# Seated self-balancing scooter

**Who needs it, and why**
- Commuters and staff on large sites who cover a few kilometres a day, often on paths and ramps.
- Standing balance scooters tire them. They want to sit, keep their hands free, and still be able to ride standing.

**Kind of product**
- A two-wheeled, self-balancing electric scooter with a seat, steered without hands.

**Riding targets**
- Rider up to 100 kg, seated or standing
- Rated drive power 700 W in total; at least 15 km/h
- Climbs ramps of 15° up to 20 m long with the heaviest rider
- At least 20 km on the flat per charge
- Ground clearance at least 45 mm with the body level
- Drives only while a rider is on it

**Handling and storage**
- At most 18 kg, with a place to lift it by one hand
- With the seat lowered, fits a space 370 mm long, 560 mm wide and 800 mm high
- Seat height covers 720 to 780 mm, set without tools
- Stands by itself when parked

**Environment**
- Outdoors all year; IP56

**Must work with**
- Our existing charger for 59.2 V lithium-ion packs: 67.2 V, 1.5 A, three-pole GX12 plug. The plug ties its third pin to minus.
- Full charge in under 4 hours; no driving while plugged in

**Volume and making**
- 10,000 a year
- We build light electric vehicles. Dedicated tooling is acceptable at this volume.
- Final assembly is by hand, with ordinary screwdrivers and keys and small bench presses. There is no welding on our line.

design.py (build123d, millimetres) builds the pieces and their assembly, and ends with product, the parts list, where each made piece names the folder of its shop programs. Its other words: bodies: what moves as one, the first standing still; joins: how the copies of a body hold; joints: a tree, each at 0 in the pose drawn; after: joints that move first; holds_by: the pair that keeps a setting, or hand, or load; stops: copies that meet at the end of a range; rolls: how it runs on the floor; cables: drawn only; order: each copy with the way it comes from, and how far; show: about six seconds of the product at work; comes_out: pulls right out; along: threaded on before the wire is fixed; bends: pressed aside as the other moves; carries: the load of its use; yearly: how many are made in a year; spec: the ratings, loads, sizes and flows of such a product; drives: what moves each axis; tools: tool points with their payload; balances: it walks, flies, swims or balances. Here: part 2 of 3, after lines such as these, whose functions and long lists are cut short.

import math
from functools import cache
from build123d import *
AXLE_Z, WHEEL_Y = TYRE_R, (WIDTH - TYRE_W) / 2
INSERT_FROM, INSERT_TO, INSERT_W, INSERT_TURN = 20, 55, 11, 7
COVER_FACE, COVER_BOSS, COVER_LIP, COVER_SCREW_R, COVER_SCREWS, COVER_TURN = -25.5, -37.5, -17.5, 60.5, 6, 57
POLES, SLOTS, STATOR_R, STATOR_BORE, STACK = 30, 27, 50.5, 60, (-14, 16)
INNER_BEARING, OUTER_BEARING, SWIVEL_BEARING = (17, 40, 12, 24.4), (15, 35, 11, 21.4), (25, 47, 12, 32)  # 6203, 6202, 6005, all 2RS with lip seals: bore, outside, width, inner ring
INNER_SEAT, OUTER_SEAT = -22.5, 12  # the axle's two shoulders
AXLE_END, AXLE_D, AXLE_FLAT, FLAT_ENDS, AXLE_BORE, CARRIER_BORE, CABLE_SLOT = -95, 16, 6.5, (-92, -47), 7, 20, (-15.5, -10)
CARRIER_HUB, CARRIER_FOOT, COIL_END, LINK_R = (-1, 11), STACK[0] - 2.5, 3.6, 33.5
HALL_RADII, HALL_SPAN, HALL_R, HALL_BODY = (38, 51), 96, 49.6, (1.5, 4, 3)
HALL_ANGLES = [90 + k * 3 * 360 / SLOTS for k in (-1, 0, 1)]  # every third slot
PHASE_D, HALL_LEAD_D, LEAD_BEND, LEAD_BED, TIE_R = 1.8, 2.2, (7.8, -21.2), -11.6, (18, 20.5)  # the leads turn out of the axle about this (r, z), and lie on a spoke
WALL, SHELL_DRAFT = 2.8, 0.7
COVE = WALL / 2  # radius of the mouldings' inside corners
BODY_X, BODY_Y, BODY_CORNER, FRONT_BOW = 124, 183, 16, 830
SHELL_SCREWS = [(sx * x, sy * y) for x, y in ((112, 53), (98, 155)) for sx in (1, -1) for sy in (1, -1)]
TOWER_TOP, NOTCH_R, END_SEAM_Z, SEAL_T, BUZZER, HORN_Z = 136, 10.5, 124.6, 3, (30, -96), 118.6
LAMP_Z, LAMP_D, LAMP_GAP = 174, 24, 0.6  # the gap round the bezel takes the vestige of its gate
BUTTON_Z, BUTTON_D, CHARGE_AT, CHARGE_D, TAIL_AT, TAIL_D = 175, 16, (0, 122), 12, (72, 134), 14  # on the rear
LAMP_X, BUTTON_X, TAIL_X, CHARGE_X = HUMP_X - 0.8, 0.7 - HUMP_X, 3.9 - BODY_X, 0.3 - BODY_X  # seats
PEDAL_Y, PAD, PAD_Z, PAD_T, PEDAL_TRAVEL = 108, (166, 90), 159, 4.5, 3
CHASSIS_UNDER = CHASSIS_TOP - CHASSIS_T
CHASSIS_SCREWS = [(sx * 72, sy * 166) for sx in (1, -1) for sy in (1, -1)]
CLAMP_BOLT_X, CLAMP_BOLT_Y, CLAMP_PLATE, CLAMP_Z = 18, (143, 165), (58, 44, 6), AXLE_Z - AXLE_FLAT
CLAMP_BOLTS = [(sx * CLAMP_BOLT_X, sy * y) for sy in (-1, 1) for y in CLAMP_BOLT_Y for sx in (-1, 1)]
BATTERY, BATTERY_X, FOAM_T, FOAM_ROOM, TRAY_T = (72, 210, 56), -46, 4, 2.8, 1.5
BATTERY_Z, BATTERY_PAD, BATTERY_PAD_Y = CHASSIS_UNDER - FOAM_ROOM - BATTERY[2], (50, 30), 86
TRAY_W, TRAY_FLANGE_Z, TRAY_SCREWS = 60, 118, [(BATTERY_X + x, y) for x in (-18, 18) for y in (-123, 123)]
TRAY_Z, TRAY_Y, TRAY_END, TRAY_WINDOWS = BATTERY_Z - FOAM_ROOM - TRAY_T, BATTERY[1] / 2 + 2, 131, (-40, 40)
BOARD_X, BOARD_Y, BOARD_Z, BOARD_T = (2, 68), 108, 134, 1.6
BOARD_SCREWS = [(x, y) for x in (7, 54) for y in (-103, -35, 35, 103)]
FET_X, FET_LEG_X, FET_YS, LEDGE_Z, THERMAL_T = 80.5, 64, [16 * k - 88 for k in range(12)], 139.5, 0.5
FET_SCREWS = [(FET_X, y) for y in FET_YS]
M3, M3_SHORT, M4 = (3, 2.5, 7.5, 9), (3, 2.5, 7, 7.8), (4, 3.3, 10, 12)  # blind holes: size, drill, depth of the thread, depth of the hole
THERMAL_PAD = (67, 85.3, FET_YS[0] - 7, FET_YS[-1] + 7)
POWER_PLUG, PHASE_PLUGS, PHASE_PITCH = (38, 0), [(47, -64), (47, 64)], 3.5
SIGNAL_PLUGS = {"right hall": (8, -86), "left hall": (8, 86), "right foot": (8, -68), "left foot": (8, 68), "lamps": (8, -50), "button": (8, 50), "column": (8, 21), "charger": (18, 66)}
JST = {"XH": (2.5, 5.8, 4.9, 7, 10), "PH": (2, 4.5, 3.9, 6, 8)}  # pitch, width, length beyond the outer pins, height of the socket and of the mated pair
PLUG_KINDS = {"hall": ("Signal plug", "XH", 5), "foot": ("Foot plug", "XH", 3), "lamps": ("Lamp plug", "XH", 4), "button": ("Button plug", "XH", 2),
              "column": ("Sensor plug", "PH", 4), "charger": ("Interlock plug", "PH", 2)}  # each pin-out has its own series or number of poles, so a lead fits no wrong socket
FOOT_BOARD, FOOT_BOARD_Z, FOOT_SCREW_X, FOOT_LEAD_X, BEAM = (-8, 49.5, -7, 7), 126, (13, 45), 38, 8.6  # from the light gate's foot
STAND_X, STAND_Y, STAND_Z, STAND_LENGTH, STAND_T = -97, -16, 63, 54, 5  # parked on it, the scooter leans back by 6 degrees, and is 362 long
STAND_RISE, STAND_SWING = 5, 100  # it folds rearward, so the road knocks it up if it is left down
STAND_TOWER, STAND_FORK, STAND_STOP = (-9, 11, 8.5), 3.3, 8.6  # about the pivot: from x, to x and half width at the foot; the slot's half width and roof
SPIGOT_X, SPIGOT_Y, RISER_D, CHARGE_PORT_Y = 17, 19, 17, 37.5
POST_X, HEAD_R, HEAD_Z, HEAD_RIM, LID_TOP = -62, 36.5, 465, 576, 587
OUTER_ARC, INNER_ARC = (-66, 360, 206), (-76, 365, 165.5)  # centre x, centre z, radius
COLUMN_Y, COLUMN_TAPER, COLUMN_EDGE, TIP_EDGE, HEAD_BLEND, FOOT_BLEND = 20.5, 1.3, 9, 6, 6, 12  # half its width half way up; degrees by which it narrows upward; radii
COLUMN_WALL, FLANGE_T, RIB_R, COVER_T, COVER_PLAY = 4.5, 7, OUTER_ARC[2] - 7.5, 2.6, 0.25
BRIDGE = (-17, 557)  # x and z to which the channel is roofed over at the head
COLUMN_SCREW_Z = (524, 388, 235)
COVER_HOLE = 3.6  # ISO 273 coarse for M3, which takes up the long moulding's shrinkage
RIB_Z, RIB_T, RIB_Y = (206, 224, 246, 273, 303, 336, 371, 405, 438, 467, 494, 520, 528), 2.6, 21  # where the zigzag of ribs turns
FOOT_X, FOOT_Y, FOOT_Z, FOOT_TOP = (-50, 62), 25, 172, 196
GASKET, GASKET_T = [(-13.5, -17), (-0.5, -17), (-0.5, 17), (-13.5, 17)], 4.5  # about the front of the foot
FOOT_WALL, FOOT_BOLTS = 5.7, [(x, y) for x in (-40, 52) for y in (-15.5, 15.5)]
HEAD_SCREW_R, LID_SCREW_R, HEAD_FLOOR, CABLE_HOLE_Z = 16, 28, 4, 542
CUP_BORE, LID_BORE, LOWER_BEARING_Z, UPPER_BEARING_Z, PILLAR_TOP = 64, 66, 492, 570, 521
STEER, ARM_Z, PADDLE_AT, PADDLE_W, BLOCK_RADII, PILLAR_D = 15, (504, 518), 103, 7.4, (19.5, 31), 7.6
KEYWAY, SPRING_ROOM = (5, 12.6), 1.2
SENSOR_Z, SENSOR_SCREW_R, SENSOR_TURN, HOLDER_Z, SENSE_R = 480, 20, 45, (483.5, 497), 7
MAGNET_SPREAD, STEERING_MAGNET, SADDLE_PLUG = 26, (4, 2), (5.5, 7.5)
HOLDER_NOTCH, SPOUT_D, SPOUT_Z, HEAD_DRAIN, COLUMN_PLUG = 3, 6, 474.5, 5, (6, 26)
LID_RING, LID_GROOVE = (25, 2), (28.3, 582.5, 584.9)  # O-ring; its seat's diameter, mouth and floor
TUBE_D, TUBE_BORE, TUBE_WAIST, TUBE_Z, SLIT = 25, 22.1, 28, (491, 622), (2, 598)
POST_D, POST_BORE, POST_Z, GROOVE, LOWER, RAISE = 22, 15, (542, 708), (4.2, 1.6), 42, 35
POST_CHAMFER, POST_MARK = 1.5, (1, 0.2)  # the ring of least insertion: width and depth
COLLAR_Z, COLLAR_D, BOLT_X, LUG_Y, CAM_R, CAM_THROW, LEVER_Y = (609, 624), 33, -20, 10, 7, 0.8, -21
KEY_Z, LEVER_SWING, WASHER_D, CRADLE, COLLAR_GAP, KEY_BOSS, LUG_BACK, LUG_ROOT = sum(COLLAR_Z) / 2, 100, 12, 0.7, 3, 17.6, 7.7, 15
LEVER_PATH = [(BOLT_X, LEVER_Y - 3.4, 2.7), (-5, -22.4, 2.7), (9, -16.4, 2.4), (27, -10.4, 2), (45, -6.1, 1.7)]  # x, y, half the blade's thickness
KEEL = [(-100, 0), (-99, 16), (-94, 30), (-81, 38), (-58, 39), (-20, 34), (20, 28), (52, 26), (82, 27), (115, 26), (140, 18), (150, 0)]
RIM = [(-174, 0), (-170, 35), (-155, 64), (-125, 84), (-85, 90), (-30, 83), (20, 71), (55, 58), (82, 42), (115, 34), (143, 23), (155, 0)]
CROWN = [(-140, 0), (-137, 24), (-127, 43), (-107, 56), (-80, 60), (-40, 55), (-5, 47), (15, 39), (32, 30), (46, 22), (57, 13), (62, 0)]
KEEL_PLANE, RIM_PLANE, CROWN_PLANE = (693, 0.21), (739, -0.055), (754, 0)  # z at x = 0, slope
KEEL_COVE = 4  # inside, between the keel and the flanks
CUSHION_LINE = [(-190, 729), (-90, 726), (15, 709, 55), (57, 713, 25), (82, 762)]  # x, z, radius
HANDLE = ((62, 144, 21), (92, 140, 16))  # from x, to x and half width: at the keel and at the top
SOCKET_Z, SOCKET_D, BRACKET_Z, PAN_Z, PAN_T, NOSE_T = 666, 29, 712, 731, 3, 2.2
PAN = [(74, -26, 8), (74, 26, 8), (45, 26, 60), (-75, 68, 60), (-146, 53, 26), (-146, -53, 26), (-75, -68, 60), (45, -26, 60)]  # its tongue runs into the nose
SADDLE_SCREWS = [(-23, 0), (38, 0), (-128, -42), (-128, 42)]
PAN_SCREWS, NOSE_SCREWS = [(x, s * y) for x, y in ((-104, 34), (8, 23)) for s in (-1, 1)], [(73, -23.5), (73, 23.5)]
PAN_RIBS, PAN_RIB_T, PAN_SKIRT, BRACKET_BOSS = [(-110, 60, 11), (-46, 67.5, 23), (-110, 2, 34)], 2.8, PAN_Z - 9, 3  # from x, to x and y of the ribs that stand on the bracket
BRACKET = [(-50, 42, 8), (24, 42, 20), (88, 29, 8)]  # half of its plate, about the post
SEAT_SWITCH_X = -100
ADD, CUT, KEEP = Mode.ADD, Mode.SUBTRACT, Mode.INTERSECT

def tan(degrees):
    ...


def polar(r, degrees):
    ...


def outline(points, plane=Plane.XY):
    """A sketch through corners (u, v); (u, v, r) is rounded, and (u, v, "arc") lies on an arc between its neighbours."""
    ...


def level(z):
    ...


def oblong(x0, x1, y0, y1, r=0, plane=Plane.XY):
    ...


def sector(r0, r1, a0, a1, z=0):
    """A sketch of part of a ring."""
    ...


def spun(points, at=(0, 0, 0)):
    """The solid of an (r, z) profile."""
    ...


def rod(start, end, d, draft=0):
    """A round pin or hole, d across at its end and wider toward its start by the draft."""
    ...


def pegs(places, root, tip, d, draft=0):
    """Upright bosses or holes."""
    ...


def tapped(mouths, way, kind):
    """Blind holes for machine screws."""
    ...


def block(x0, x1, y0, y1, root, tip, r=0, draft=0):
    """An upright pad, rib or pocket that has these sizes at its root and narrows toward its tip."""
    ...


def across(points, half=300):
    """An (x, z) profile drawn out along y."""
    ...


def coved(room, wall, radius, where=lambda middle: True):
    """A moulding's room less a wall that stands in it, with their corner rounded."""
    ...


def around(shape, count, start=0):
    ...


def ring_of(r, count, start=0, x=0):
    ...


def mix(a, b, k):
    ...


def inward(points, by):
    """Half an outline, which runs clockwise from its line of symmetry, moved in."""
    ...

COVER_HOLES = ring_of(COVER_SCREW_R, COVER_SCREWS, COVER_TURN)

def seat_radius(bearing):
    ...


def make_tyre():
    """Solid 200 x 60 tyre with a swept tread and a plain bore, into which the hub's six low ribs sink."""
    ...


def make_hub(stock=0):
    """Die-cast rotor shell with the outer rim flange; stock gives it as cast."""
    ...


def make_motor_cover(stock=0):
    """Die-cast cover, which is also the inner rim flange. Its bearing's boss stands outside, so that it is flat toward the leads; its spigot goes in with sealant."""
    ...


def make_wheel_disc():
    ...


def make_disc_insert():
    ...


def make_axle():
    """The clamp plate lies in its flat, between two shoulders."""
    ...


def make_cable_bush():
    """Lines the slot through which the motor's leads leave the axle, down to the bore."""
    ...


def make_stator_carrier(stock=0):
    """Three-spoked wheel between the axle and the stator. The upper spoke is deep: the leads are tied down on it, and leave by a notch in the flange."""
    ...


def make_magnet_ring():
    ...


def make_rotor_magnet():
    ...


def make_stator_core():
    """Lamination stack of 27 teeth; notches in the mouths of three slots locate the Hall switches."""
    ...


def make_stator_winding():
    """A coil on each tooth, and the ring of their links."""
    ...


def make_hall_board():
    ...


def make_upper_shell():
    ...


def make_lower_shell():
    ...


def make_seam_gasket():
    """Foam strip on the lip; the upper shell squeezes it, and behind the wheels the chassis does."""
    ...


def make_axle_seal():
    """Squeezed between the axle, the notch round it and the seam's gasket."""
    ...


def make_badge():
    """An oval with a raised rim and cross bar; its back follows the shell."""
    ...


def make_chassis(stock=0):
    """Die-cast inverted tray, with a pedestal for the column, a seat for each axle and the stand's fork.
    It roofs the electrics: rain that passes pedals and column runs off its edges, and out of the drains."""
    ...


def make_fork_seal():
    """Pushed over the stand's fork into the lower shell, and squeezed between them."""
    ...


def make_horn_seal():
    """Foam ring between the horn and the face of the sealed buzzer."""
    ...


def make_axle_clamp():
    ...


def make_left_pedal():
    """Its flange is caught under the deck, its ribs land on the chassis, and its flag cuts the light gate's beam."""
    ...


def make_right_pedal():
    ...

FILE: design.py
def make_foot_board():
    with BuildPart() as board:
        extrude(oblong(*FOOT_BOARD, 2), BOARD_T, dir=(0, 0, 1))
        add(pegs([(x, 0) for x in FOOT_SCREW_X], 0, BOARD_T, 3.2), mode=CUT)
    return board.part


def make_main_board():
    """It hangs with its parts downward."""
    with BuildPart() as board:
        extrude(oblong(*BOARD_X, -BOARD_Y, BOARD_Y, 3), BOARD_T, dir=(0, 0, 1))
        add(pegs(BOARD_SCREWS, 0, BOARD_T, 3.2), mode=CUT)
        add(pegs([(POWER_PLUG[0], y) for y in (-3.6, 3.6)], 0, BOARD_T, 4.5) + pegs([(x, y + k * PHASE_PITCH) for x, y in PHASE_PLUGS for k in (-1, 0, 1)], 0, BOARD_T, 1.8), mode=CUT)  # XT60, MR30
    return board.part


def make_thermal_pad():
    with BuildPart() as pad:
        extrude(oblong(*THERMAL_PAD, 1), THERMAL_T, dir=(0, 0, 1))
        add(pegs(FET_SCREWS, 0, THERMAL_T, 3.2), mode=CUT)
    return pad.part


def make_battery_pad():
    with BuildPart() as pad:
        extrude(oblong(-BATTERY_PAD[0] / 2, BATTERY_PAD[0] / 2, -BATTERY_PAD[1] / 2, BATTERY_PAD[1] / 2, 3), FOAM_T, dir=(0, 0, 1))
    return pad.part


def make_battery_tray():
    t, floor, top = TRAY_T, TRAY_Z, TRAY_FLANGE_Z
    half = [(TRAY_Y + t, floor, 2 * t), (TRAY_Y + t, top - t, t), (TRAY_END, top - t), (TRAY_END, top), (TRAY_Y, top, 2 * t), (TRAY_Y, floor + t, t)]
    with BuildPart() as tray:
        extrude(outline(half + [(-y, *rest) for y, *rest in half[::-1]], Plane.YZ.offset(BATTERY_X - TRAY_W / 2)), TRAY_W, dir=(1, 0, 0))
        add(pegs(TRAY_SCREWS, top - t, top, 4.6) + pegs([(BATTERY_X, y) for y in TRAY_WINDOWS], floor, floor + t, 30), mode=CUT)
    return tray.part


def stand_outline():
    """The leg's side, along and above its pivot. The fork's roof stops its back when it is folded, and its heel when it is past upright.
    Folded, its tip stands out behind the body, where a toe presses it down."""
    heel, instep = (Vector(x, STAND_STOP - 0.1).rotate(Axis.Z, STAND_SWING - STAND_RISE) for x in (-8.5, -0.2))
    return [(instep.X, instep.Y), (heel.X, heel.Y, 1), (5, -8.2, 8), (STAND_LENGTH, -6, 5.9), (STAND_LENGTH, 6, 5.9), (instep.X, 8.45, 8)]


def make_stand_leg():
    with BuildPart() as leg:
        extrude(outline(stand_outline()), STAND_T, dir=(0, 0, 1))
        Hole(3.05)
    return leg.part


# ---- Column and head


def about_arc(arc, points):
    """An (r, y) profile swept right round one of the column's two centres."""
    return Pos(arc[0], 0, arc[1]) * Rot(90, 0, 0) * spun(points)


def tapered(arc, points):
    """The same for a profile of the left half, which leans in toward the top, with its mirror image."""
    half = (Pos(arc[0], 0, arc[1]) * Rot(COLUMN_TAPER - 90, 0, 0) * spun(points)) & block(-300, 300, 0, 60, 100, 640)
    return half.fuse(half.mirror(Plane.XZ))


def disc(arc, radius):
    return about_arc(arc, [(0, -40), (radius, -40), (radius, 40), (0, 40)])


def arc_x(arc, z, offset=0):
    return arc[0] + math.sqrt((arc[2] + offset) ** 2 - (z - arc[1]) ** 2)


def arc_z(arc, x, side):
    return arc[1] + side * math.sqrt(arc[2] ** 2 - (x - arc[0]) ** 2)


def chin(y):
    """The head's underside has draft to both sides."""
    return HEAD_Z + abs(y) * tan(0.6)


def head_form():
    head = spun([(0, HEAD_Z - 0.2), (31, HEAD_Z - 0.2, 5), (HEAD_R, HEAD_Z + 30, 150), (HEAD_R, HEAD_RIM), (0, HEAD_RIM)], (POST_X, 0, 0))
    return head - Solid.extrude(outline([(y, chin(y)) for y in (-40, 0, 40)] + [(40, HEAD_Z - 5), (-40, HEAD_Z - 5)], Plane.YZ.offset(POST_X - 40)), (80, 0, 0))


def head_room(stock):
    seat = LOWER_BEARING_Z - 4
    bores = [(CUP_BORE / 2 - stock, seat), (CUP_BORE / 2 - stock, LOWER_BEARING_Z + 13), (CUP_BORE / 2 + 0.1, LOWER_BEARING_Z + 15), (LID_BORE / 2 - 0.3, HEAD_RIM)]
    if stock:
        bores[0] = (CUP_BORE / 2 - stock - 0.25, seat)
    else:
        bores[-1:] = [(LID_BORE / 2 - 0.35, HEAD_RIM - 6), (LID_BORE / 2, HEAD_RIM - 6), (LID_BORE / 2, HEAD_RIM)]
    return spun([(0, HEAD_Z + HEAD_FLOOR), (27.5, HEAD_Z + HEAD_FLOOR, 3), (30.8, seat), *bores, (0, HEAD_RIM)], (POST_X, 0, 0))


def channel_top(x):
    return FOOT_TOP + (FOOT_X[1] - x) * tan(2)


def channel_side(lap=0):
    """Where the channel is open to the front; behind and under this the foot is hollow from below."""
    return across([(lap, channel_top(lap) + lap), (260, channel_top(260) + lap), (260, 600), (BRIDGE[0], 600), BRIDGE, (-45, BRIDGE[1] - 1), (-45, 400), (lap, 400)])


def column_bosses():
    return [rod((arc_x(INNER_ARC, z) - 8, 0, z), (boss_seat(z), 0, z), 6.2, 0.6) for z in COLUMN_SCREW_Z]


def column_ribs():
    """A zigzag from flange to flange, which stiffens the open channel against twist; the cable lies on top of it."""
    out = []
    for k, ends in enumerate(zip(RIB_Z, RIB_Z[1:])):
        a, b = (Vector(0, s * (-1) ** k * (RIB_Y - (z - INNER_ARC[1]) * tan(COLUMN_TAPER)), z) for s, z in zip((1, -1), ends))
        root, tip = min(arc_x(INNER_ARC, z, COLUMN_WALL - 3) if abs(z - INNER_ARC[1]) < 160 else -40 for z in ends) - 6, max(arc_x(OUTER_ARC, z, RIB_R - OUTER_ARC[2]) for z in ends) + 3
        half, thick = (b - a).length / 2 + 2, RIB_T / 2 + (tip - root) * tan(0.6)
        rib = block(-half, half, -thick, thick, root, tip, draft=0.6)
        out.append((Plane((a + b) / 2, x_dir=b - a, z_dir=(1, 0, 0)) * rib) & disc(OUTER_ARC, RIB_R))
    return out


def boss_seat(z):
    """Where a cover screw's boss ends: under the screw's head and the floor of its well."""
    return arc_x(OUTER_ARC, z + math.copysign(3.5, z - OUTER_ARC[1])) - 5


def column_hollow(play=0):
    """The room between the flanges, which opens a little toward the front."""
    floor, half = INNER_ARC[2] + COLUMN_WALL, COLUMN_Y - FLANGE_T - play
    return tapered(INNER_ARC, [(floor, -8), (floor + 70, -8), (floor + 70, half + 1.8), (floor, half, 5)]) & channel_side()


def foot_hollow():
    core = block(FOOT_X[0] + 4, FOOT_X[1] - 4, FOOT_WALL - FOOT_Y, FOOT_Y - FOOT_WALL, FOOT_Z, 222, 5, 1.5) - channel_side(0.5) - disc(INNER_ARC, INNER_ARC[2] + COLUMN_WALL + 0.5)
    return core.cut(*(block(x - math.copysign(7.8, x), x + math.copysign(20, x), y - math.copysign(7.8, y), y + math.copysign(20, y), 210, FOOT_Z - 1, 7.5, 1) for x, y in FOOT_BOLTS))


def cable_hole():
    return rod((POST_X + 50, 0, CABLE_HOLE_Z), (POST_X + 25, 0, CABLE_HOLE_Z), 8, 2)


def column_form():
    """The outside: a bow between two arcs, which blends into the foot and into the head."""
    (back, front), into = FOOT_X, POST_X + 16
    crest = lambda arc: (arc[0] + arc[2], arc[1], "arc")
    knee = (front, arc_z(OUTER_ARC, front, -1))
    side = outline([(back, FOOT_Z - 5), (front, FOOT_Z - 5), knee, crest(OUTER_ARC), (into, arc_z(OUTER_ARC, into, 1)), (into, arc_z(INNER_ARC, into, 1)), crest(INNER_ARC), (back, arc_z(INNER_ARC, back, -1))], Plane.XZ)
    side = side.fillet_2d(FOOT_BLEND, side.vertices().sort_by_distance((knee[0], 0, knee[1]))[:1])
    with BuildPart() as form:
        extrude(side if side.normal_at().Y > 0 else -side, 30, taper=1.5)
        split(bisect_by=Plane((0, COLUMN_Y, INNER_ARC[1]), z_dir=(0, 1, tan(COLUMN_TAPER))), keep=Keep.BOTTOM)
        edge_at = lambda x, z: form.edges().sort_by_distance((x, FOOT_Y, z))[0]
        fillet([edge_at(*crest(INNER_ARC)[:2]), edge_at(back, FOOT_Z + 10)], COLUMN_EDGE)
        fillet(edge_at(*crest(OUTER_ARC)[:2]), TIP_EDGE)
        split(bisect_by=level(FOOT_Z))
        add(head_form() & block(-200, 200, 0, 60, 400, 600))
        fillet([e for e in form.edges(Select.NEW) if 510 < e.center().Z < 570 and e.center().X > into + 4 and e.center().Y > 0.1], HEAD_BLEND)
        mirror(about=Plane.XZ)
    return form.part


COVER_BOSSES = [(boss_seat(z), 0, z) for z in COLUMN_SCREW_Z]


def make_column(stock=0):
    """Die-cast channel, open to the front, with its foot and the cup of the head. The flanges run right out to the outer curve."""
    with BuildPart() as column:
        add(column_form())
        add(column_hollow().cut(*column_ribs(), head_form()), mode=CUT)
        add([boss - disc(INNER_ARC, INNER_ARC[2] + COLUMN_WALL - 1) for boss in column_bosses()])
        add([rod((x + 25, y, z), (x, y, z), 11, 1) for x, y, z in COVER_BOSSES], mode=CUT)  # room for the cover's wells
        add([head_room(stock), foot_hollow(), cable_hole()], mode=CUT)
        add(pegs(ring_of(HEAD_SCREW_R, 4, x=POST_X), HEAD_Z + HEAD_FLOOR + 1, HEAD_Z - 1, 4.3, 2) + pegs([(POST_X, 0)], HEAD_Z + HEAD_FLOOR + 1, HEAD_Z - 1, HEAD_DRAIN, 2), mode=CUT)
        add([rod((x, y, FOOT_Z), (x, y, FOOT_Z + (27 if x < 0 else 20)), 5.2, 1.2) for x, y in FOOT_BOLTS], mode=CUT)
        if not stock:
            add(pegs(FOOT_BOLTS, FOOT_Z, FOOT_Z + 17, 8) + pegs(FOOT_BOLTS, FOOT_Z, FOOT_Z + 20, 6.8), mode=CUT)  # M8
            add(tapped(COVER_BOSSES, (-1, 0, 0), M3), mode=CUT)
    return column.part


def cover_wells(grow=0):
    return [rod((arc_x(OUTER_ARC, z) + 12, 0, z), (boss_seat(z) + 2 - grow, 0, z), 6.2 + 2 * grow, 1) for z in COLUMN_SCREW_Z]


def make_column_cover():
    """A strip that lies flush between the flanges; a lip along each edge stands on the ribs."""
    r, half = OUTER_ARC[2], COLUMN_Y - FLANGE_T
    with BuildPart() as cover:
        add(tapered(OUTER_ARC, [(RIB_R + 0.2, -8), (r + 0.1, -8), (r - 0.6, 20), (RIB_R + 0.2, 20)]))
        add(column_hollow(COVER_PLAY), mode=KEEP)
        add(tapered(OUTER_ARC, [(RIB_R - 1, -8), (r - COVER_T + 0.1, -8), (r - COVER_T - 0.4, half - 1.2), (RIB_R - 1, half - 0.9)]), mode=CUT)
        add([well & disc(OUTER_ARC, r - 1.2) for well in cover_wells(2)])
        top = BRIDGE[0] + COVER_PLAY
        add(across([(top, channel_top(top) + 3), (200, channel_top(200) + 3), (200, 600), (top, 600)]), mode=KEEP)
        add(cover_wells() + [rod((x + 3, y, z), (x - 1, y, z), COVER_HOLE) for x, y, z in COVER_BOSSES], mode=CUT)
    return cover.part


def make_column_gasket():
    """Closed-cell foam between the foot and the end of the cover, which squeezes it to 3."""
    with BuildPart() as gasket:
        extrude(outline(GASKET), GASKET_T, dir=(0, 0, 1))
    return gasket.part


LID_HOLES = ring_of(LID_SCREW_R, 4, 45)


def make_head_lid(stock=0):
    """Carries the upper bearing, and over it the O-ring that closes the head round the tube."""
    seat, spigot, roof = seat_radius(SWIVEL_BEARING) - stock, LID_BORE / 2 - 0.02 + stock, UPPER_BEARING_Z + SWIVEL_BEARING[2] - stock
    low, lean, groove, mouth, floor = HEAD_RIM - 4.5, stock and 0.4, LID_GROOVE[0] / 2, *LID_GROOVE[1:]
    with BuildPart() as lid:
        revolve(outline([
            (TUBE_D / 2 + 0.8, LID_TOP), (HEAD_R - 1.5, LID_TOP, 9), (HEAD_R, HEAD_RIM - stock), (spigot + lean / 2, HEAD_RIM - stock), *([(spigot, low)] if stock else [(spigot, low + 0.5), (spigot - 0.5, low)]),
            (30.5, low), (30, 581, 1), (27.3, 581, 1), (26.8, UPPER_BEARING_Z), *([(seat, UPPER_BEARING_Z)] if stock else [(seat + 0.5, UPPER_BEARING_Z), (seat, UPPER_BEARING_Z + 0.5)]), (seat - lean, roof),
            (20, roof), (19.8, mouth), (groove + 0.03, mouth), (groove - 0.03, floor), (TUBE_D / 2 + 0.6, floor)], Plane.XZ), Axis.Z)
        add(pegs(LID_HOLES, 582, UPPER_BEARING_Z, 7.4, 1))
        add(pegs(LID_HOLES, LID_TOP + 1, LID_TOP - 4.2, 7.5, 3) + pegs(LID_HOLES, LID_TOP - 4, UPPER_BEARING_Z - 1, 4.3, 1.5), mode=CUT)
    return lid.part


def make_seat_tube():
    """The swivel's hollow spindle; its slit top takes the post."""
    r, waist, bore, (low, high) = TUBE_D / 2, TUBE_WAIST / 2, TUBE_BORE / 2, TUBE_Z
    shoulder = LOWER_BEARING_Z + SWIVEL_BEARING[2]
    with BuildPart() as tube:
        revolve(outline([(bore, low), (r - 0.5, low), (r, low + 0.5), (r, shoulder), (waist, shoulder), (waist, UPPER_BEARING_Z - SPRING_ROOM), (r, UPPER_BEARING_Z - SPRING_ROOM), (r, high - 0.4), (r - 0.4, high), (bore + 0.4, high), (bore, high - 0.7)], Plane.XZ), Axis.Z)
        w = KEYWAY[0] / 2
        keyway = outline([(-w, shoulder - 1), (w, shoulder - 1), (w, ARM_Z[1] + w, w), (-w, ARM_Z[1] + w, w)], Plane.YZ.offset(KEYWAY[1]))
        add(around(Solid.extrude(keyway, (3, 0, 0)), 2), mode=CUT)  # for the steering arm
        extrude(outline([(-SLIT[0] / 2, high + 1), (-SLIT[0] / 2, SLIT[1], SLIT[0] / 2), (SLIT[0] / 2, SLIT[1], SLIT[0] / 2), (SLIT[0] / 2, high + 1)], Plane.YZ), 20, dir=(-1, 0, 0), mode=CUT)
        extrude(outline([(-SLIT[0] / 2, low - 1), (-SLIT[0] / 2, low + HOLDER_NOTCH, SLIT[0] / 2), (SLIT[0] / 2, low + HOLDER_NOTCH, SLIT[0] / 2), (SLIT[0] / 2, low - 1)], Plane.YZ), 20, dir=(-1, 0, 0), mode=CUT)  # for the magnet holder
        add([rod((0, 0, z), (20, 0, z), d) for z, d in ((KEY_Z, 4.2), (601, 3))] + [rod((0, 0, 606), (0, -20, 606), 3)], mode=CUT)
    return tube.part


def make_collar(stock=0):
    """Split collar of the quick release; its lip rests on the tube. stock gives it as forged, pierced but not yet slit."""
    (low, high), back, lug, lip = COLLAR_Z, BOLT_X - LUG_BACK, LUG_Y + 0.4, POST_D / 2 + 0.35
    with BuildPart() as collar:
        with BuildSketch(level(low)) as section:
            Circle(COLLAR_D / 2)
            add(oblong(back, 0, -lug, lug, 3))
            Polygon((10, -9), (KEY_BOSS + 1.3, -5.2), (KEY_BOSS + 1.3, 5.2), (10, 9), align=None)  # boss of the key screw
            fillet(section.vertices().filter_by(lambda v: v.X > 0), 3)
            fillet(section.vertices().filter_by(lambda v: BOLT_X < v.X < 0), LUG_ROOT)
        extrude(amount=high - low)
        draft(collar.faces().filter_by(Plane.XY, reverse=True), level(low), 1.5)
        fillet(collar.edges().group_by(Axis.Z)[-1], 1)
        if stock:
            revolve(outline([(0, low), (lip - stock, low), (lip - stock - (KEY_Z - low) * tan(5), KEY_Z), (lip - stock, high), (0, high)], Plane.XZ), Axis.Z, mode=CUT)
        else:
            bore = TUBE_D / 2 + 0.01
            revolve(outline([(0, low), (bore, low), (bore, TUBE_Z[1]), (lip, TUBE_Z[1]), (lip, high - 0.6), (lip + 0.6, high), (0, high)], Plane.XZ), Axis.Z, mode=CUT)
            add(block(-30, 0, -COLLAR_GAP / 2, COLLAR_GAP / 2, low, high), mode=CUT)
            add([rod((BOLT_X, -15, KEY_Z), (BOLT_X, 15, KEY_Z), 5.5), rod((0, 0, KEY_Z), (20, 0, KEY_Z), 4)], mode=CUT)  # the key screw's hole is M4
            add([rod((BOLT_X, s * (LUG_Y - 0.5), KEY_Z), (BOLT_X, s * 20, KEY_Z), WASHER_D + 1) for s in (1, -1)] + [rod((KEY_BOSS, 0, KEY_Z), (25, 0, KEY_Z), WASHER_D + 1)], mode=CUT)
    return collar.part


def make_clamp_lever(stock=0):
    """Forked cam with a curved blade that ends in a loop; its heel stops on the washer when it is open."""
    half, centre = (COLLAR_Z[1] - COLLAR_Z[0] + 1) / 2, LEVER_Y + CAM_THROW
    faces = [Edge.make_spline([Vector(x, y + s * t, KEY_Z - 10) for x, y, t in LEVER_PATH]) for s in (1, -1)]
    heel = polar((CAM_R + CAM_THROW - CRADLE) / math.sin(math.radians(120)), 120 + LEVER_SWING)
    lens = lambda z, lean: Solid.extrude(outline([(centre + y, KEY_Z + s * (z - lean * abs(y))) for s, ys in ((1, (-12, 0, 12)), (-1, (12, 0, -12))) for y in ys], Plane.YZ.offset(BOLT_X - 12)), (24 if lean > 0 else 17.5, 0, 0))
    with BuildPart() as lever:
        extrude(Face(Wire(faces + [Edge.make_line(faces[0] @ t, faces[1] @ t) for t in (0, 1)])), 20, dir=(0, 0, 1))
        with BuildSketch(Plane.XZ.offset(-LEVER_Y)) as side:
            with Locations((-2, KEY_Z)):
                Rectangle(48, 2 * half - 0.8)
            with Locations((23, KEY_Z)):
                Ellipse(21.5, half + 0.8)
            with Locations((27, KEY_Z)):
                Ellipse(12, 4.6, mode=CUT)
        extrude(side.sketch, 25, both=True, mode=KEEP)
        cam = rod((BOLT_X, centre, KEY_Z - 10), (BOLT_X, centre, KEY_Z + 10), 2 * CAM_R)
        toe = Solid.extrude(outline([(BOLT_X + heel[0], LEVER_Y + heel[1]), (BOLT_X + 1, LEVER_Y - 5.4), (BOLT_X + CAM_R + 0.3, LEVER_Y - 3), (BOLT_X + CAM_R - 0.05, centre), (BOLT_X - CAM_R + 0.05, centre)], level(KEY_Z - 10)), (0, 0, 20))
        add(cam.fuse(toe) & lens(half + 0.2, tan(1.5)))
        add(lens(2.7, -tan(1.5)), mode=CUT)
        add(rod((0, 0, KEY_Z - 10), (0, 0, KEY_Z + 10), COLLAR_D), mode=CUT)
        if not stock:
            add(rod((BOLT_X, LEVER_Y, KEY_Z - 10), (BOLT_X, LEVER_Y, KEY_Z + 10), 8), mode=CUT)
    return lever.part


def make_cam_washer():
    """Oil-filled bronze, so that 90 N shut the lever. Its hollow face cradles the cam; a hook under the collar's lug keeps it from turning."""
    seat, r = -LEVER_Y - CAM_THROW - CAM_R - LUG_Y + 0.5, CAM_R + CRADLE
    with BuildPart() as washer:
        revolve(oblong(2.7, WASHER_D / 2, 0, seat + CRADLE, 0, Plane.XZ), Axis.Z)
        add(rod((0, -10, seat + r), (0, 10, seat + r), 2 * r), mode=CUT)
        under = COLLAR_Z[0] - KEY_Z - 0.1
        add([block(-2.5, 2.5, under - 1.6, -5, 1.1, 2.8), block(-2.5, 2.5, under - 1.6, under, 1.1, -1)])
    return washer.part


CUP_FEET = [(x, y, HEAD_Z + HEAD_FLOOR) for x, y in ring_of(HEAD_SCREW_R, 4)]
SENSOR_HOLES = [(x, y, SENSOR_Z) for x, y in ring_of(SENSOR_SCREW_R, 2, SENSOR_TURN)]


def make_bearing_cup(stock=0):
    """Stands on the head's floor; it carries the lower bearing, the steering stops and the sensor."""
    seat, floor, top = seat_radius(SWIVEL_BEARING) - stock, LOWER_BEARING_Z + stock, LOWER_BEARING_Z + SWIVEL_BEARING[2]
    flange, under, feet = CUP_BORE / 2 - 0.05 + stock, LOWER_BEARING_Z - 3.5, HEAD_Z + HEAD_FLOOR
    with BuildPart() as cup:
        revolve(outline([(13.2, under), (flange + stock / 2, under), (flange + stock / 4, LOWER_BEARING_Z), (27.6, LOWER_BEARING_Z, 1), (27.2, top), *([(seat, top)] if stock else [(seat + 0.3, top), (seat, top - 0.3)]),
                         (seat - stock, floor), (20, floor), (19.8, LOWER_BEARING_Z - 1.3), (13.4, LOWER_BEARING_Z - 1.3)], Plane.XZ), Axis.Z)
        add([p & rod((0, 0, under), (0, 0, 530), 2 * flange) if not stock else p for p in pegs(LID_HOLES, LOWER_BEARING_Z - 1, PILLAR_TOP, PILLAR_D, 1)])
        stop = Rot(0, 0, PADDLE_AT + STEER) * block(24.2, 30.6, PADDLE_W / 2 - 0.15, PADDLE_W / 2 + 4.2, LOWER_BEARING_Z - 1, PILLAR_TOP - 1.5, draft=0.8)
        brace = Solid.revolve(outline([(24.3, LOWER_BEARING_Z - 1), (29, LOWER_BEARING_Z - 1), (28.4, PILLAR_TOP - 3), (24.8, PILLAR_TOP - 3)], Plane.XZ), 82, Axis.Z)
        add([stop, stop.mirror(Plane.XZ), Rot(0, 0, 139) * brace])  # the two stops, braced against each other
        add(pegs(ring_of(HEAD_SCREW_R, 4), under + 0.5, feet, 7.4, 1.5) + pegs(ring_of(SENSOR_SCREW_R, 2, SENSOR_TURN), under + 0.5, SENSOR_Z, 6, 2))
        add(block(27.8, 40, -3.5, 3.5, under, top, draft=-3), mode=CUT)  # cable way
        if not stock:
            add(tapped([(x, y, PILLAR_TOP) for x, y in LID_HOLES], (0, 0, -1), M4) + tapped(CUP_FEET, (0, 0, 1), M4) + tapped(SENSOR_HOLES, (0, 0, 1), M3), mode=CUT)
    return cup.part


def make_steering_arm():
    """Two keys hold it on the tube; each paddle presses a rubber block one way and meets a stop the other."""
    low, high = ARM_Z
    with BuildPart() as arm:
        revolve(outline([(0, low), (15.8, low), (15.8, low + 0.5), (18, low + 0.5), (18, high), (0, high)], Plane.XZ), Axis.Z)
        add([Rot(0, 0, s * PADDLE_AT) * block(16, 30.5, -PADDLE_W / 2, PADDLE_W / 2, low + 0.5, high) for s in (1, -1)])
        key = block(KEYWAY[1] + 0.1, 20, 0.04 - KEYWAY[0] / 2, KEYWAY[0] / 2 - 0.04, low, high, 0.3)
        add(rod((0, 0, low), (0, 0, high), TUBE_WAIST + 0.1).cut(*around(key, 2)), mode=CUT)
    return arm.part


def make_centring_block():
    height = ARM_Z[1] - ARM_Z[0]
    with BuildPart() as rubber:
        extrude(sector(*BLOCK_RADII, 49, PADDLE_AT, -height / 2), height, dir=(0, 0, 1))
        add(pegs(LID_HOLES[:1], -height, height, PILLAR_D + 0.65), mode=CUT)
        add(Rot(0, 0, PADDLE_AT) * block(10, 40, 0.6 - PADDLE_W / 2, 5, -height, height), mode=CUT)  # 0.6 of preload
    return rubber.part


STEERING_MAGNETS = [polar(SENSE_R, SENSOR_TURN + s * MAGNET_SPREAD) for s in (-1, 1)]


def make_magnet_holder():
    """Plugs the tube's foot, against a shoulder and with a lug in its notch. Rain that comes down the tube leaves by its spout, under the sensor and over the head's drain.
    One magnet shows its north pole and one its south, so the sensor between them reads zero straight ahead, plus to one side and minus to the other."""
    (low, high), (d, depth), r, foot, spout = HOLDER_Z, STEERING_MAGNET, TUBE_BORE / 2 - 0.03, TUBE_Z[0], SPOUT_D / 2
    with BuildPart() as holder:
        revolve(outline([(spout - 1.15, SPOUT_Z), (spout - 0.1, SPOUT_Z), (spout, low), (r - 0.1, low), (r, foot - 1.5), (TUBE_D / 2 - 0.55, foot - 1.5), (TUBE_D / 2 - 0.5, foot), (r, foot), (r - 0.06, high - 0.6), (r - 0.5, high), (r - 1.7, high), (r - 1.85, low + 2), (spout - 1, low + 2)], Plane.XZ), Axis.Z)
        add(block(0.6 - TUBE_D / 2, 0.5 - r, 0.03 - SLIT[0] / 2, SLIT[0] / 2 - 0.03, foot, foot + HOLDER_NOTCH - 1, draft=1))
        add(pegs(STEERING_MAGNETS, low + 1, low + depth + 1.5, d + 2.6, 1))
        add(pegs(STEERING_MAGNETS, low, low + depth, d + 0.06), mode=CUT)
    return holder.part


def make_plug_bung():
    """Holds the saddle's plug in the mouth of the post, where fingers reach it."""
    x, y = (size / 2 - 0.3 for size in SADDLE_PLUG)
    with BuildPart() as bung:
        revolve(outline([(0, 0), (POST_BORE / 2 + 0.3, 0), (POST_BORE / 2 + 0.3, 9), (POST_BORE / 2 - 0.4, 10), (0, 10)], Plane.XZ), Axis.Z)
        add(block(-x, x, -y, y, 0, 10, 0.5), mode=CUT)
    return bung.part


def make_steering_board():
    with BuildPart() as board:
        extrude(oblong(-24, 24, -6.5, 6.5, 2), BOARD_T, dir=(0, 0, 1))
        add(rod((0, 0, 0), (0, 0, BOARD_T), 20))
        add(rod((0, 0, 0), (0, 0, BOARD_T), SPOUT_D + 2), mode=CUT)
        add(pegs(ring_of(SENSOR_SCREW_R, 2), 0, BOARD_T, 3.2), mode=CUT)
    return board.part


MARK_Z = COLLAR_Z[1] - RAISE


def make_post():
    """Drawn tube with a key groove milled along its front. A ring shows above the collar when only two diameters are left in the clamp."""
    r, (low, high), (width, depth) = POST_D / 2, POST_Z, POST_MARK
    with BuildPart() as post:
        revolve(outline([(POST_BORE / 2, low), (r - POST_CHAMFER * tan(30), low), (r, low + POST_CHAMFER), (r, MARK_Z), (r - depth, MARK_Z), (r - depth, MARK_Z + width), (r, MARK_Z + width), (r, high), (POST_BORE / 2, high)], Plane.XZ), Axis.Z)
        add(block(r - GROOVE[1], POST_D, -GROOVE[0] / 2, GROOVE[0] / 2, *POST_Z), mode=CUT)
        add(rod((0, 0, SOCKET_Z + 6), (0, -20, SOCKET_Z + 6), 3.2), mode=CUT)
    return post.part


# ---- Saddle

def saddle_section(points, plane, inset, lift):
    half = inward(points, inset)
    sides = [Edge.make_spline([Vector(x, s * y, plane[0] + plane[1] * x + lift) for x, y in half], [Vector(0, s * half[1][1], 0), Vector(0, -s * half[-2][1], 0)], parameters=list(range(len(half))), scale=False) for s in (1, -1)]
    return Wire(sides)


@cache
def hull(inset=0, lift=0):
    """The saddle from its keel to its widest line."""
    steps = ((0, 0), (0.29, 0.25), (0.58, 0.5), (0.83, 0.75), (1, 1))  # how far out, how far up
    return Solid.make_loft([saddle_section(mix(KEEL, RIM, out), mix([KEEL_PLANE], [RIM_PLANE], up)[0], inset, lift * (1 - up)) for out, up in steps])


@cache
def dome(inset=0, drop=0):
    """The saddle above its widest line."""
    steps = ((0, 0), (0.07, 0.33), (0.25, 0.64), (0.57, 0.88), (1, 1))
    return Solid.make_loft([saddle_section(mix(RIM, CROWN, inside), mix([RIM_PLANE], [CROWN_PLANE], up)[0], inset, -drop * up) for inside, up in steps])


def cushion_side(play=0):
    """All that lies above and behind the cushion's edge."""
    return Pos(play, 0, -play) * across([*CUSHION_LINE, (CUSHION_LINE[-1][0], 800), (CUSHION_LINE[0][0], 800)], 150)


def handle_hole(grow=0):
    ends = [(HANDLE[0], KEEL_PLANE, -1), (HANDLE[1], RIM_PLANE, 0)]
    wires = []
    for (x0, x1, w), (z, slope), past in ends:
        place = Plane((0, 0, z + past), x_dir=(1, 0, slope), z_dir=(-slope, 0, 1))
        stretch = math.hypot(1, slope)
        wires.append(oblong((x0 - grow * 1.6) * stretch, (x1 + grow) * stretch, -w - grow, w + grow, w + grow - 1, place).outer_wire())
    return Solid.make_loft(wires, ruled=True)

def handle_mouth(grow=0):
    x0, x1, w = HANDLE[1]
    return block(x0 - grow - 1.5, x1 + grow + 1.5, -w - grow - 1.5, w + grow + 1.5, 760, 725, w + grow + 0.5, 3)


def saddle_wells(grow=0):
    return pegs(SADDLE_SCREWS, 680, BRACKET_Z + 1 + 1.5 * grow, 7.4 + 2 * grow, 1)


def make_saddle_shell():
    keel, rim, tip = lambda x: KEEL_PLANE[0] + KEEL_PLANE[1] * x, lambda x: RIM_PLANE[0] + RIM_PLANE[1] * x, RIM[-1][0]
    room = hull(WALL, WALL)
    room = room.fillet(KEEL_COVE, room.faces().filter_by(GeomType.PLANE).sort_by(Axis.Z)[0].edges())
    with BuildPart() as shell:
        add(hull())
        add(coved(room, handle_hole(2.4), COVE, lambda p: p.Z < rim(p.X) - 1), mode=CUT)
        add(cushion_side(), mode=CUT)
        ribs = [block(x - 1.05, x + 1.05, -70, 70, 680, BRACKET_Z + rise, draft=0.6) for (x, _), rise in zip(SADDLE_SCREWS[1:], (-1.5, 1))]
        ribs += [block(x, HANDLE[0][0] + 12, -1.05, 1.05, 680, BRACKET_Z + rise, draft=0.6) for (x, _), rise in zip(SADDLE_SCREWS, (-6, 3.5))]
        ribs += pegs(NOSE_SCREWS, 700, PAN_SKIRT, 8.2, 0.6) + [block(NOSE_SCREWS[0][0] - 1.2, NOSE_SCREWS[0][0] + 1.2, -50, 50, 700, PAN_SKIRT - 0.5, draft=0.6)]
        add([tower & hull(1, 1) for tower in saddle_wells(2) + ribs])
        add(block(tip - 1.6, tip, -1.6, 1.6, rim(tip) - 0.02, rim(tip) - 1.4))  # land for the gate
        add(Solid.make_loft([oblong(POST_X + SOCKET_D / 2 + 1, x, -w, w, 0, level(z)).outer_wire() for x, w, z in ((POST_X + 17.5, 1, SOCKET_Z + 4), (POST_X + 33, 1.4, keel(POST_X + 33) + 0.5))]) - hull(1, 1))  # gusset
        add([handle_hole(), *saddle_wells(), *pegs(SADDLE_SCREWS, BRACKET_Z, BRACKET_Z + 6, 3.9), *pegs(NOSE_SCREWS, PAN_SKIRT, PAN_SKIRT - 10.8, 3.2, 0.5), rod((POST_X, 0, 660), (POST_X, 0, 700), SOCKET_D + 1.4)], mode=CUT)
        revolve(outline([(8.5, -1), (10.5, -1), (10, 0.6), (9, 0.6)], Plane((5, 0, keel(5)), x_dir=(1, 0, KEEL_PLANE[1]), z_dir=(0, -1, 0))), Axis((5, 0, keel(5)), (-KEEL_PLANE[1], 0, 1)), mode=CUT)
    return shell.part


def make_nose_cap():
    with BuildPart() as cap:
        add(dome())
        add(coved(dome(NOSE_T, 2), handle_mouth(NOSE_T), NOSE_T / 2, lambda p: p.Z > RIM_PLANE[0]), mode=CUT)
        add([cushion_side(), handle_mouth()], mode=CUT)
    return cap.part


def pan_form(grow, root, tip, draft):
    face = outline(PAN, level(root))
    face = Face(face.outer_wire().offset_2d(grow)) if grow else face
    return Solid.extrude_taper(face if face.normal_at().Z > 0 else -face, (0, 0, tip - root), draft)


def make_cushion():
    """Self-skinning polyurethane foam."""
    with BuildPart() as cushion:
        add([hull(), dome()])
        add(cushion_side(-0.1), mode=KEEP)
        add(pan_form(1.2, PAN_Z - 31, PAN_Z, 2), mode=CUT)
        add([rod((SEAT_SWITCH_X, 0, PAN_Z - 1), (SEAT_SWITCH_X, 0, PAN_Z + 2), 37, 5), block(SEAT_SWITCH_X, POST_X + 6, -3, 3, PAN_Z - 1, PAN_Z + 4, 2, 5)], mode=CUT)
    return cushion.part


def pan_rib(x0, x1, thick, tip):
    """A rib along x under the pan, with a cove on each side of its root."""
    root = PAN_Z - PAN_T + 0.02
    half = [(thick / 2 + 2, root + 0.5), (thick / 2 + 2, root), (thick / 2, root, COVE), (thick / 2 - (root - tip) * tan(1), tip)]
    return Solid.extrude(outline(half + [(-y, *rest) for y, *rest in half[::-1]], Plane.YZ.offset(x0)), (x1 - x0, 0, 0))


def make_seat_pan():
    """Its deep ribs stand on the bracket, and run on to the two screws beside the hole in the nose, in case someone lifts the scooter there; the grip is the column's bend."""
    under = PAN_Z - PAN_T
    room = pan_form(-2.2, PAN_SKIRT, under, 2)
    room = room.fillet(COVE, room.edges().group_by(Axis.Z)[-1])
    ribs = [Pos(x, 0) * Rot(0, 0, 90) * pan_rib(-80, 80, 2, PAN_SKIRT - 1) for x in (-128, -104, -80, -46, -23, 8, 38, 58)]
    ribs += [Pos(0, s * y) * pan_rib(-160, 80, PAN_RIB_T, PAN_SKIRT - 1) for _, _, y in PAN_RIBS[::2] for s in (-1, 1)]
    ribs += [Pos(0, s * PAN_RIBS[1][2]) * pan_rib(PAN_RIBS[1][0], 80, PAN_RIB_T, PAN_SKIRT - 1) for s in (-1, 1)]
    with BuildPart() as pan:
        add(pan_form(0.4, PAN_SKIRT, PAN_Z, 2))
        add(room.cut(*ribs).solids(), mode=CUT)
        add([block(x0, x1, s * y - PAN_RIB_T / 2, s * y + PAN_RIB_T / 2, under + 0.02, BRACKET_Z, draft=1) for x0, x1, y in PAN_RIBS for s in (-1, 1)])
        add(pegs(PAN_SCREWS, under + 1, BRACKET_Z, 8.4, 0.7) + pegs(SADDLE_SCREWS, under + 1, BRACKET_Z + 4, 7.4, 0.7) + pegs(NOSE_SCREWS, PAN_SKIRT, PAN_Z, 12.8, 1))
        add(pegs(PAN_SCREWS, BRACKET_Z, under + 0.5, 3.1, 0.5) + pegs(SADDLE_SCREWS, BRACKET_Z + 4, under + 0.5, 2.6, 0.5) + pegs([(POST_X, 0)], under - 1, PAN_Z, 9), mode=CUT)
        add(pegs(NOSE_SCREWS, PAN_Z, PAN_SKIRT + PAN_T, 8.6, 1) + pegs(NOSE_SCREWS, PAN_SKIRT, PAN_Z, 4.5), mode=CUT)
    return pan.part


def bracket_rib(root, end, deep, shallow):
    """A rib along x under the bracket's plate."""
    under = POST_Z[1]
    return block(root, end, -2.5, 2.5, under + 0.5, under - deep, draft=1.5) & across([(root, under + 1), (root, under - deep), (root + 10, under - deep), (end, under - shallow), (end, under + 1)], 5)


def make_saddle_bracket(stock=0):
    """Socket for the post, with a plate under the seat pan; its ribs run to the rear screws, and forward under the pan's own."""
    under, holes, (back, _, _), (front, _, _) = POST_Z[1], [(x - POST_X, y) for x, y in PAN_SCREWS], BRACKET[0], BRACKET[-1]
    with BuildPart() as bracket:
        extrude(outline(BRACKET + [(x, -y, r) for x, y, r in BRACKET[::-1]], level(BRACKET_Z)), BRACKET_Z - under, dir=(0, 0, -1), taper=3)
        add(rod((0, 0, under + 1), (0, 0, SOCKET_Z), SOCKET_D - 0.6, 1.5))
        for s, (x, y) in zip((-1, 1), holes):
            add(Pos(0, s * PAN_RIBS[0][2]) * bracket_rib(2, front - 2, 21, 3))
            add([Rot(0, 0, math.degrees(math.atan2(y, x))) * bracket_rib(12, math.hypot(x, y) - 4.5, 21, BRACKET_BOSS), Rot(0, 0, s * 90) * bracket_rib(12, BRACKET[0][1] - 2, 16, 2)])
        add(Rot(0, 0, 180) * bracket_rib(12, -back - 2, 21, 3))
        add(pegs(holes, under + 0.5, under - BRACKET_BOSS, 10.5, 3))
        add(rod((0, 0, SOCKET_Z), (0, 0, under - stock), POST_D - 2.1, 1) if stock else rod((0, 0, SOCKET_Z), (0, 0, under), POST_D + 0.05), mode=CUT)
        add(pegs([(0, 0)], under - 2, BRACKET_Z, 12, 3) + pegs([(SADDLE_SCREWS[0][0] - POST_X, 0)], under, BRACKET_Z, 13, 3) + pegs(holes, under - BRACKET_BOSS, BRACKET_Z, 4.5, 1.5), mode=CUT)
        if not stock:
            add(rod((0, 0, SOCKET_Z + 6), (0, -20, SOCKET_Z + 6), 3), mode=CUT)  # M3
    return bracket.part


# ---- Bought parts

def screw(d, length, head, key=0, point=0):
    """head is its (r, z) outline from the shank up; key is the hexagon socket's size, or 0 for a cross recess."""
    top, tip = head[-1][1], point or 0.12 * d
    with BuildPart() as part:
        revolve(outline([(0, -length), (0.1 * d if point else d / 2 - tip, -length), (d / 2, tip - length), *head, (0, top)], Plane.XZ), Axis.Z)
        with BuildSketch(level(top)):
            if key:
                RegularPolygon(key / 2, 6, major_radius=False)
            else:
                Rectangle(0.9 * d, 0.22 * d)
                Rectangle(0.22 * d, 0.9 * d)
        extrude(amount=-0.42 * d, mode=CUT)
    return part.part


def cap_screw(d, length):  # ISO 4762
    across_head, key = {4: (7, 3), 5: (8.5, 4), 8: (13, 6)}[d]
    return screw(d, length, [(d / 2, 0), (across_head / 2, 0), (across_head / 2, 0.9 * d), (across_head / 2 - 0.09 * d, d)], key)


def button_screw(d, length):  # ISO 7380
    across_head, key = {4: (7.6, 2.5), 6: (10.5, 4)}[d]
    return screw(d, length, [(d / 2, 0), (across_head / 2, 0), (across_head / 2, 0.08 * d), (across_head * 0.38, 0.38 * d, "arc"), (key * 0.62, 0.55 * d)], key)


def tapping_screw(d, length):
    return screw(d, length, [(d / 2, 0), (0.95 * d, 0), (0.95 * d, 0.83 * d, 0.33 * d), (0.5 * d, 0.83 * d)], point=0.8 * d)


def make_bolt():
    return cap_screw(8, 20)


def make_lid_screw():
    return cap_screw(4, 70)


def make_clamp_bolt():
    return cap_screw(5, 35)


def make_head_screw():
    return button_screw(4, 12)


def make_stand_bolt():
    return button_screw(6, 25)


def make_cover_screw():  # ISO 10642
    return screw(4, 16, [(2, -2.48), (4.48, 0)], 2.5)


def make_small_screw():  # ISO 7045
    return screw(3, 8, [(1.5, 0), (2.8, 0), (2.8, 2.4, 1.2), (1.5, 2.4)])


def make_tray_screw():  # ISO 7045
    return screw(4, 10, [(2, 0), (4, 0), (4, 3.1, 1.6), (2, 3.1)])


def make_key_screw():
    return button_screw(4, 8)


def make_post_screw():  # ISO 4026
    return screw(3, 6, [(1.5, 0)], 1.5)


def make_shell_screw():
    return tapping_screw(3.5, 13)


def make_pan_screw():
    return tapping_screw(4.2, 16)


def make_nose_screw():
    return tapping_screw(4.2, 13)


def turned(*points):
    with BuildPart() as part:
        revolve(outline(list(points), Plane.XZ), Axis.Z)
    return part.part


def sleeve(bore, outside, height, z=0):
    return turned((bore / 2, z), (outside / 2, z), (outside / 2, z + height), (bore / 2, z + height))


def grommet(hole, bore, depth):
    return turned((bore / 2, -depth), (hole / 2 + 0.05, -depth), (hole / 2 + 0.3, 0), (hole / 2 + 1.25, 0), (hole / 2 + 1.25, 1.5), (bore / 2, 1.5))


def make_lid_ring():
    bore, cord = LID_RING
    with BuildPart() as ring:
        Torus((bore + cord) / 2, cord / 2)
    return ring.part


def make_column_plug():
    """Round plug and socket, which pass the holes in the head and the chassis."""
    r, length = COLUMN_PLUG[0] / 2, COLUMN_PLUG[1]
    return turned((0, 0), (r - 0.6, 0), (r, 2), (r, length - 2), (r - 0.6, length), (0, length))


def inner_ring(bearing):
    return sleeve(bearing[0], bearing[3], bearing[2])


def outer_ring(bearing):
    return sleeve(bearing[3] + 0.5, bearing[1], bearing[2])


def hexagon_nut(d, flats, height, collar=0):
    with BuildPart() as nut:
        with BuildSketch():
            RegularPolygon(flats / 2, 6, major_radius=False)
        extrude(amount=height)
        if collar:
            add(rod((0, 0, height), (0, 0, height + collar), flats - 0.8))
        Hole(d / 2)
    return nut.part


def make_barrel_nut():
    with BuildPart() as nut:
        Cylinder(3.96, 16)
        add(rod((0, -5, 0), (0, 5, 0), 5), mode=CUT)
    return nut.part


def make_battery():
    """32 cells in three rows under a heat-shrunk sleeve, with the protection board inside, and a seat for its charge port underneath."""
    depth, length, height = BATTERY
    pitch = (length - 4) / 11
    row = [p for k in range(11) for p in ((2 - length / 2 + k * pitch, 1.5), (2 - length / 2 + (k + 0.5) * pitch, 0, "arc"))] + [(length / 2 - 2, 1.5)]
    side = row + [(length / 2, 6), (length / 2, height - 6)]
    with BuildPart() as pack:
        extrude(outline(side + [(-y, height - z, *rest) for y, z, *rest in side], Plane.YZ.offset(-depth / 2)), depth, dir=(1, 0, 0))
        add(block(-5, 5, CHARGE_PORT_Y - 7.5, CHARGE_PORT_Y + 7.5, 0, 2, 2))
    return pack.part


def make_transistor():  # TO-220, its tab on z = 0 and its legs bent to the board
    legs, reach = FET_LEG_X - FET_X, LEDGE_Z - THERMAL_T - BOARD_Z
    with BuildPart() as fet:
        add([block(-12.7, 2.8, -5, 5, 0, -1.3), block(-12.7, -3.6, -5, 5, 0, -4.5)])
        add([Pos(0, y) * across([(-12, -2.4), (legs - 0.25, -2.4), (legs - 0.25, -reach), (legs + 0.25, -reach), (legs + 0.25, -2.9), (-12, -2.9)], 0.4) for y in (-2.54, 0, 2.54)])
        add(pegs([(legs, y) for y in (-2.54, 0, 2.54)], -reach, 0.5 - reach, 0.9, 48))  # solder
        Hole(1.6)
    return fet.part


def plug(width, length, socket, height):
    """A keyed plug in its board socket."""
    with BuildPart() as pair:
        extrude(outline([(-width / 2, -length / 2), (width / 2, -length / 2), (width / 2, length / 2 - 1.5), (width / 2 - 1.5, length / 2), (-width / 2, length / 2)]), socket, dir=(0, 0, 1))
        add(block(0.7 - width / 2, width / 2 - 0.7, 1.2 - length / 2, length / 2 - 1.2, socket, height, 1))
    return pair.part


def plug_kind(lead):
    return PLUG_KINDS[lead.split()[-1]]


def jst_plug(lead):
    _, series, poles = plug_kind(lead)
    pitch, width, ends, socket, height = JST[series]
    return plug(width, pitch * (poles - 1) + ends, socket, height)


def make_light_gate():
    with BuildPart() as gate:
        add(block(-6.6, 6.6, -3.1, 3.1, 0, BEAM + 2.2))
        add(block(-2.4, 2.4, -4, 4, 3, BEAM + 3), mode=CUT)
    return gate.part


def make_hall_switch():
    thick, wide, high = HALL_BODY
    with BuildPart() as switch:
        add(block(-thick / 2, thick / 2, -wide / 2, wide / 2, STACK[0], STACK[0] + high))
        add([block(-0.2, 0.2, y - 0.2, y + 0.2, STACK[0], STACK[0] - COIL_END) for y in (-1.27, 0, 1.27)])
    return switch.part


def make_lead_tie():
    """Drawn tight round the spoke and the four leads on it."""
    top, under = CARRIER_HUB[1] - 1, LEAD_BED - PHASE_D - HALL_LEAD_D - 0.1
    half = [(2.32, top), (2.8, CARRIER_HUB[0]), (2.8, LEAD_BED - PHASE_D), (1, under)]
    loop = outline(half + [(-x, z) for x, z in half[::-1]], Plane.XZ.offset(-TIE_R[0]))
    with BuildPart() as tie:
        extrude(Face(loop.outer_wire().offset_2d(1)) - loop, TIE_R[1] - TIE_R[0], dir=(0, 1, 0))
        add(block(3.2, 7, TIE_R[0] - 1, TIE_R[1] + 1, -7, -2.5))
    return tie.part


def make_power_button():
    r = BUTTON_D / 2
    return turned((0, 1.2), (r - 2, 1.2), (r - 2, 1.8), (r + 0.2, 1.8), (r + 1, 0), (r, 0), (r, -18), (4, -18), (4, -23), (0, -23))


def make_charge_socket():  # GX12
    with BuildPart() as socket:
        revolve(outline([(0, -1), (4.8, -1), (4.8, 6), (6, 6), (6, 1.8), (7.5, 1.8), (7.5, 0), (6, 0), (6, -9), (3.5, -9), (3.5, -13), (0, -13)], Plane.XZ), Axis.Z)
        add(pegs(ring_of(2.4, 3), -1, 4, 1))
    return socket.part


# ---- Places

RIGHT = Location((0, -WHEEL_Y, AXLE_Z), (90, 0, 0))
WHEELS = [RIGHT, Rot(0, 0, 180) * RIGHT]
HEAD, DOWN = Pos(POST_X, 0, 0), Rot(180, 0, 0)
FORWARD, BACKWARD, LEFTWARD, RIGHTWARD = Rot(0, 90, 0), Rot(0, -90, 0), Rot(-90, 0, 0), Rot(90, 0, 0)
LAMP, CHARGE = Pos(LAMP_X, 0, LAMP_Z) * FORWARD, Pos(CHARGE_X, *CHARGE_AT) * BACKWARD
TAILS = [Pos(TAIL_X, s * TAIL_AT[0], TAIL_AT[1]) * BACKWARD for s in (-1, 1)]
STAND = Pos(STAND_X, STAND_Y, STAND_Z)
PEDALS = [Pos(0, s * PEDAL_Y, 0) for s in (-1, 1)]
PARTS_Z, TAB_Z, PLUG_X = BOARD_Z - BOARD_T, LEDGE_Z - THERMAL_T, POST_X + HEAD_R - 7


def copies(places, piece):
    return [place * piece for place in places]


def at(places, z, turn=Location()):
    return [Pos(x, y, z) * turn for x, y in places]


def on_board(kind):
    return at([place for lead, place in SIGNAL_PLUGS.items() if lead.endswith(kind)], PARTS_Z, DOWN)


def in_wheels(*places):
    return [wheel * place for wheel in WHEELS for place in places or [Location()]]


if __name__ == "__main__":
    small_screw, shell_screw, bolt = make_small_screw(), make_shell_screw(), make_bolt()
    assembly = Compound(children=[
        make_chassis(),  # Chassis-1
        make_upper_shell(),  # Upper shell-1
        make_lower_shell(),  # Lower shell-1
        make_seam_gasket(),  # Seam gasket-1
        make_fork_seal(),  # Fork seal-1
        Pos(*BUZZER, HORN_Z + 2) * make_horn_seal(),  # Horn seal-1
        make_badge(),  # Badge-1
        *copies(at(CHASSIS_SCREWS, CHASSIS_UNDER, DOWN) + at(SHELL_SCREWS, TOWER_TOP - 3, DOWN), shell_screw),  # Shell screw
        *copies([RIGHT, Pos(0, 2 * WHEEL_Y) * RIGHT], make_tyre()),  # Tyre
        *copies(in_wheels(), make_hub()),  # Hub
        *copies(in_wheels(), make_magnet_ring()),  # Magnet ring
        *copies(in_wheels(*around(Location(), POLES)), make_rotor_magnet()),  # Rotor magnet
        *copies(in_wheels(), make_motor_cover()),  # Motor cover
        *copies(in_wheels(*at(COVER_HOLES, COVER_FACE, DOWN)), make_cover_screw()),  # Cover screw
        *copies(in_wheels(Rot(0, 0, INSERT_TURN)), make_wheel_disc()),  # Wheel disc
        *copies(in_wheels(Rot(0, 0, INSERT_TURN)), make_disc_insert()),  # Disc insert
        *copies(in_wheels(), make_axle()),  # Axle
        *copies(in_wheels(Pos(0, 0, BODY_Y - 0.7 - SEAL_T - WHEEL_Y)), make_axle_seal()),  # Axle seal
        *copies(in_wheels(Pos(0, 0, sum(CABLE_SLOT)) * LEFTWARD), make_cable_bush()),  # Cable bush
        *copies(in_wheels(Pos(0, 0, AXLE_END) * DOWN), grommet(AXLE_BORE, 5.4, 6)),  # Axle grommet
        *copies(in_wheels(), make_stator_carrier()),  # Stator carrier
        *copies(in_wheels(), make_stator_core()),  # Stator core
        *copies(in_wheels(), make_stator_winding()),  # Stator winding
        *copies(in_wheels(), make_lead_tie()),  # Lead tie
        *copies(in_wheels(Pos(0, 0, STACK[0] - COIL_END) * Rot(0, 180, 0)), make_hall_board()),  # Hall board
        *copies(in_wheels(*(Rot(0, 0, a) * Pos(HALL_R, 0, 0) for a in HALL_ANGLES)), make_hall_switch()),  # Hall switch
        *copies(in_wheels(Pos(0, 0, OUTER_SEAT)), inner_ring(OUTER_BEARING)),  # Hub bearing inner ring
        *copies(in_wheels(Pos(0, 0, OUTER_SEAT)), outer_ring(OUTER_BEARING)),  # Hub bearing outer ring
        *copies(in_wheels(Pos(0, 0, INNER_SEAT - INNER_BEARING[2])), inner_ring(INNER_BEARING)),  # Cover bearing inner ring
        *copies(in_wheels(Pos(0, 0, INNER_SEAT - INNER_BEARING[2])), outer_ring(INNER_BEARING)),  # Cover bearing outer ring
        *copies(at([(0, s * sum(CLAMP_BOLT_Y) / 2) for s in (-1, 1)], CLAMP_Z - CLAMP_PLATE[2]), make_axle_clamp()),  # Axle clamp
        *copies(at(CLAMP_BOLTS, CLAMP_Z - CLAMP_PLATE[2], DOWN), bolt),  # Axle bolt
        PEDALS[0] * make_right_pedal(),  # Right pedal-1
        PEDALS[1] * make_left_pedal(),  # Left pedal-1
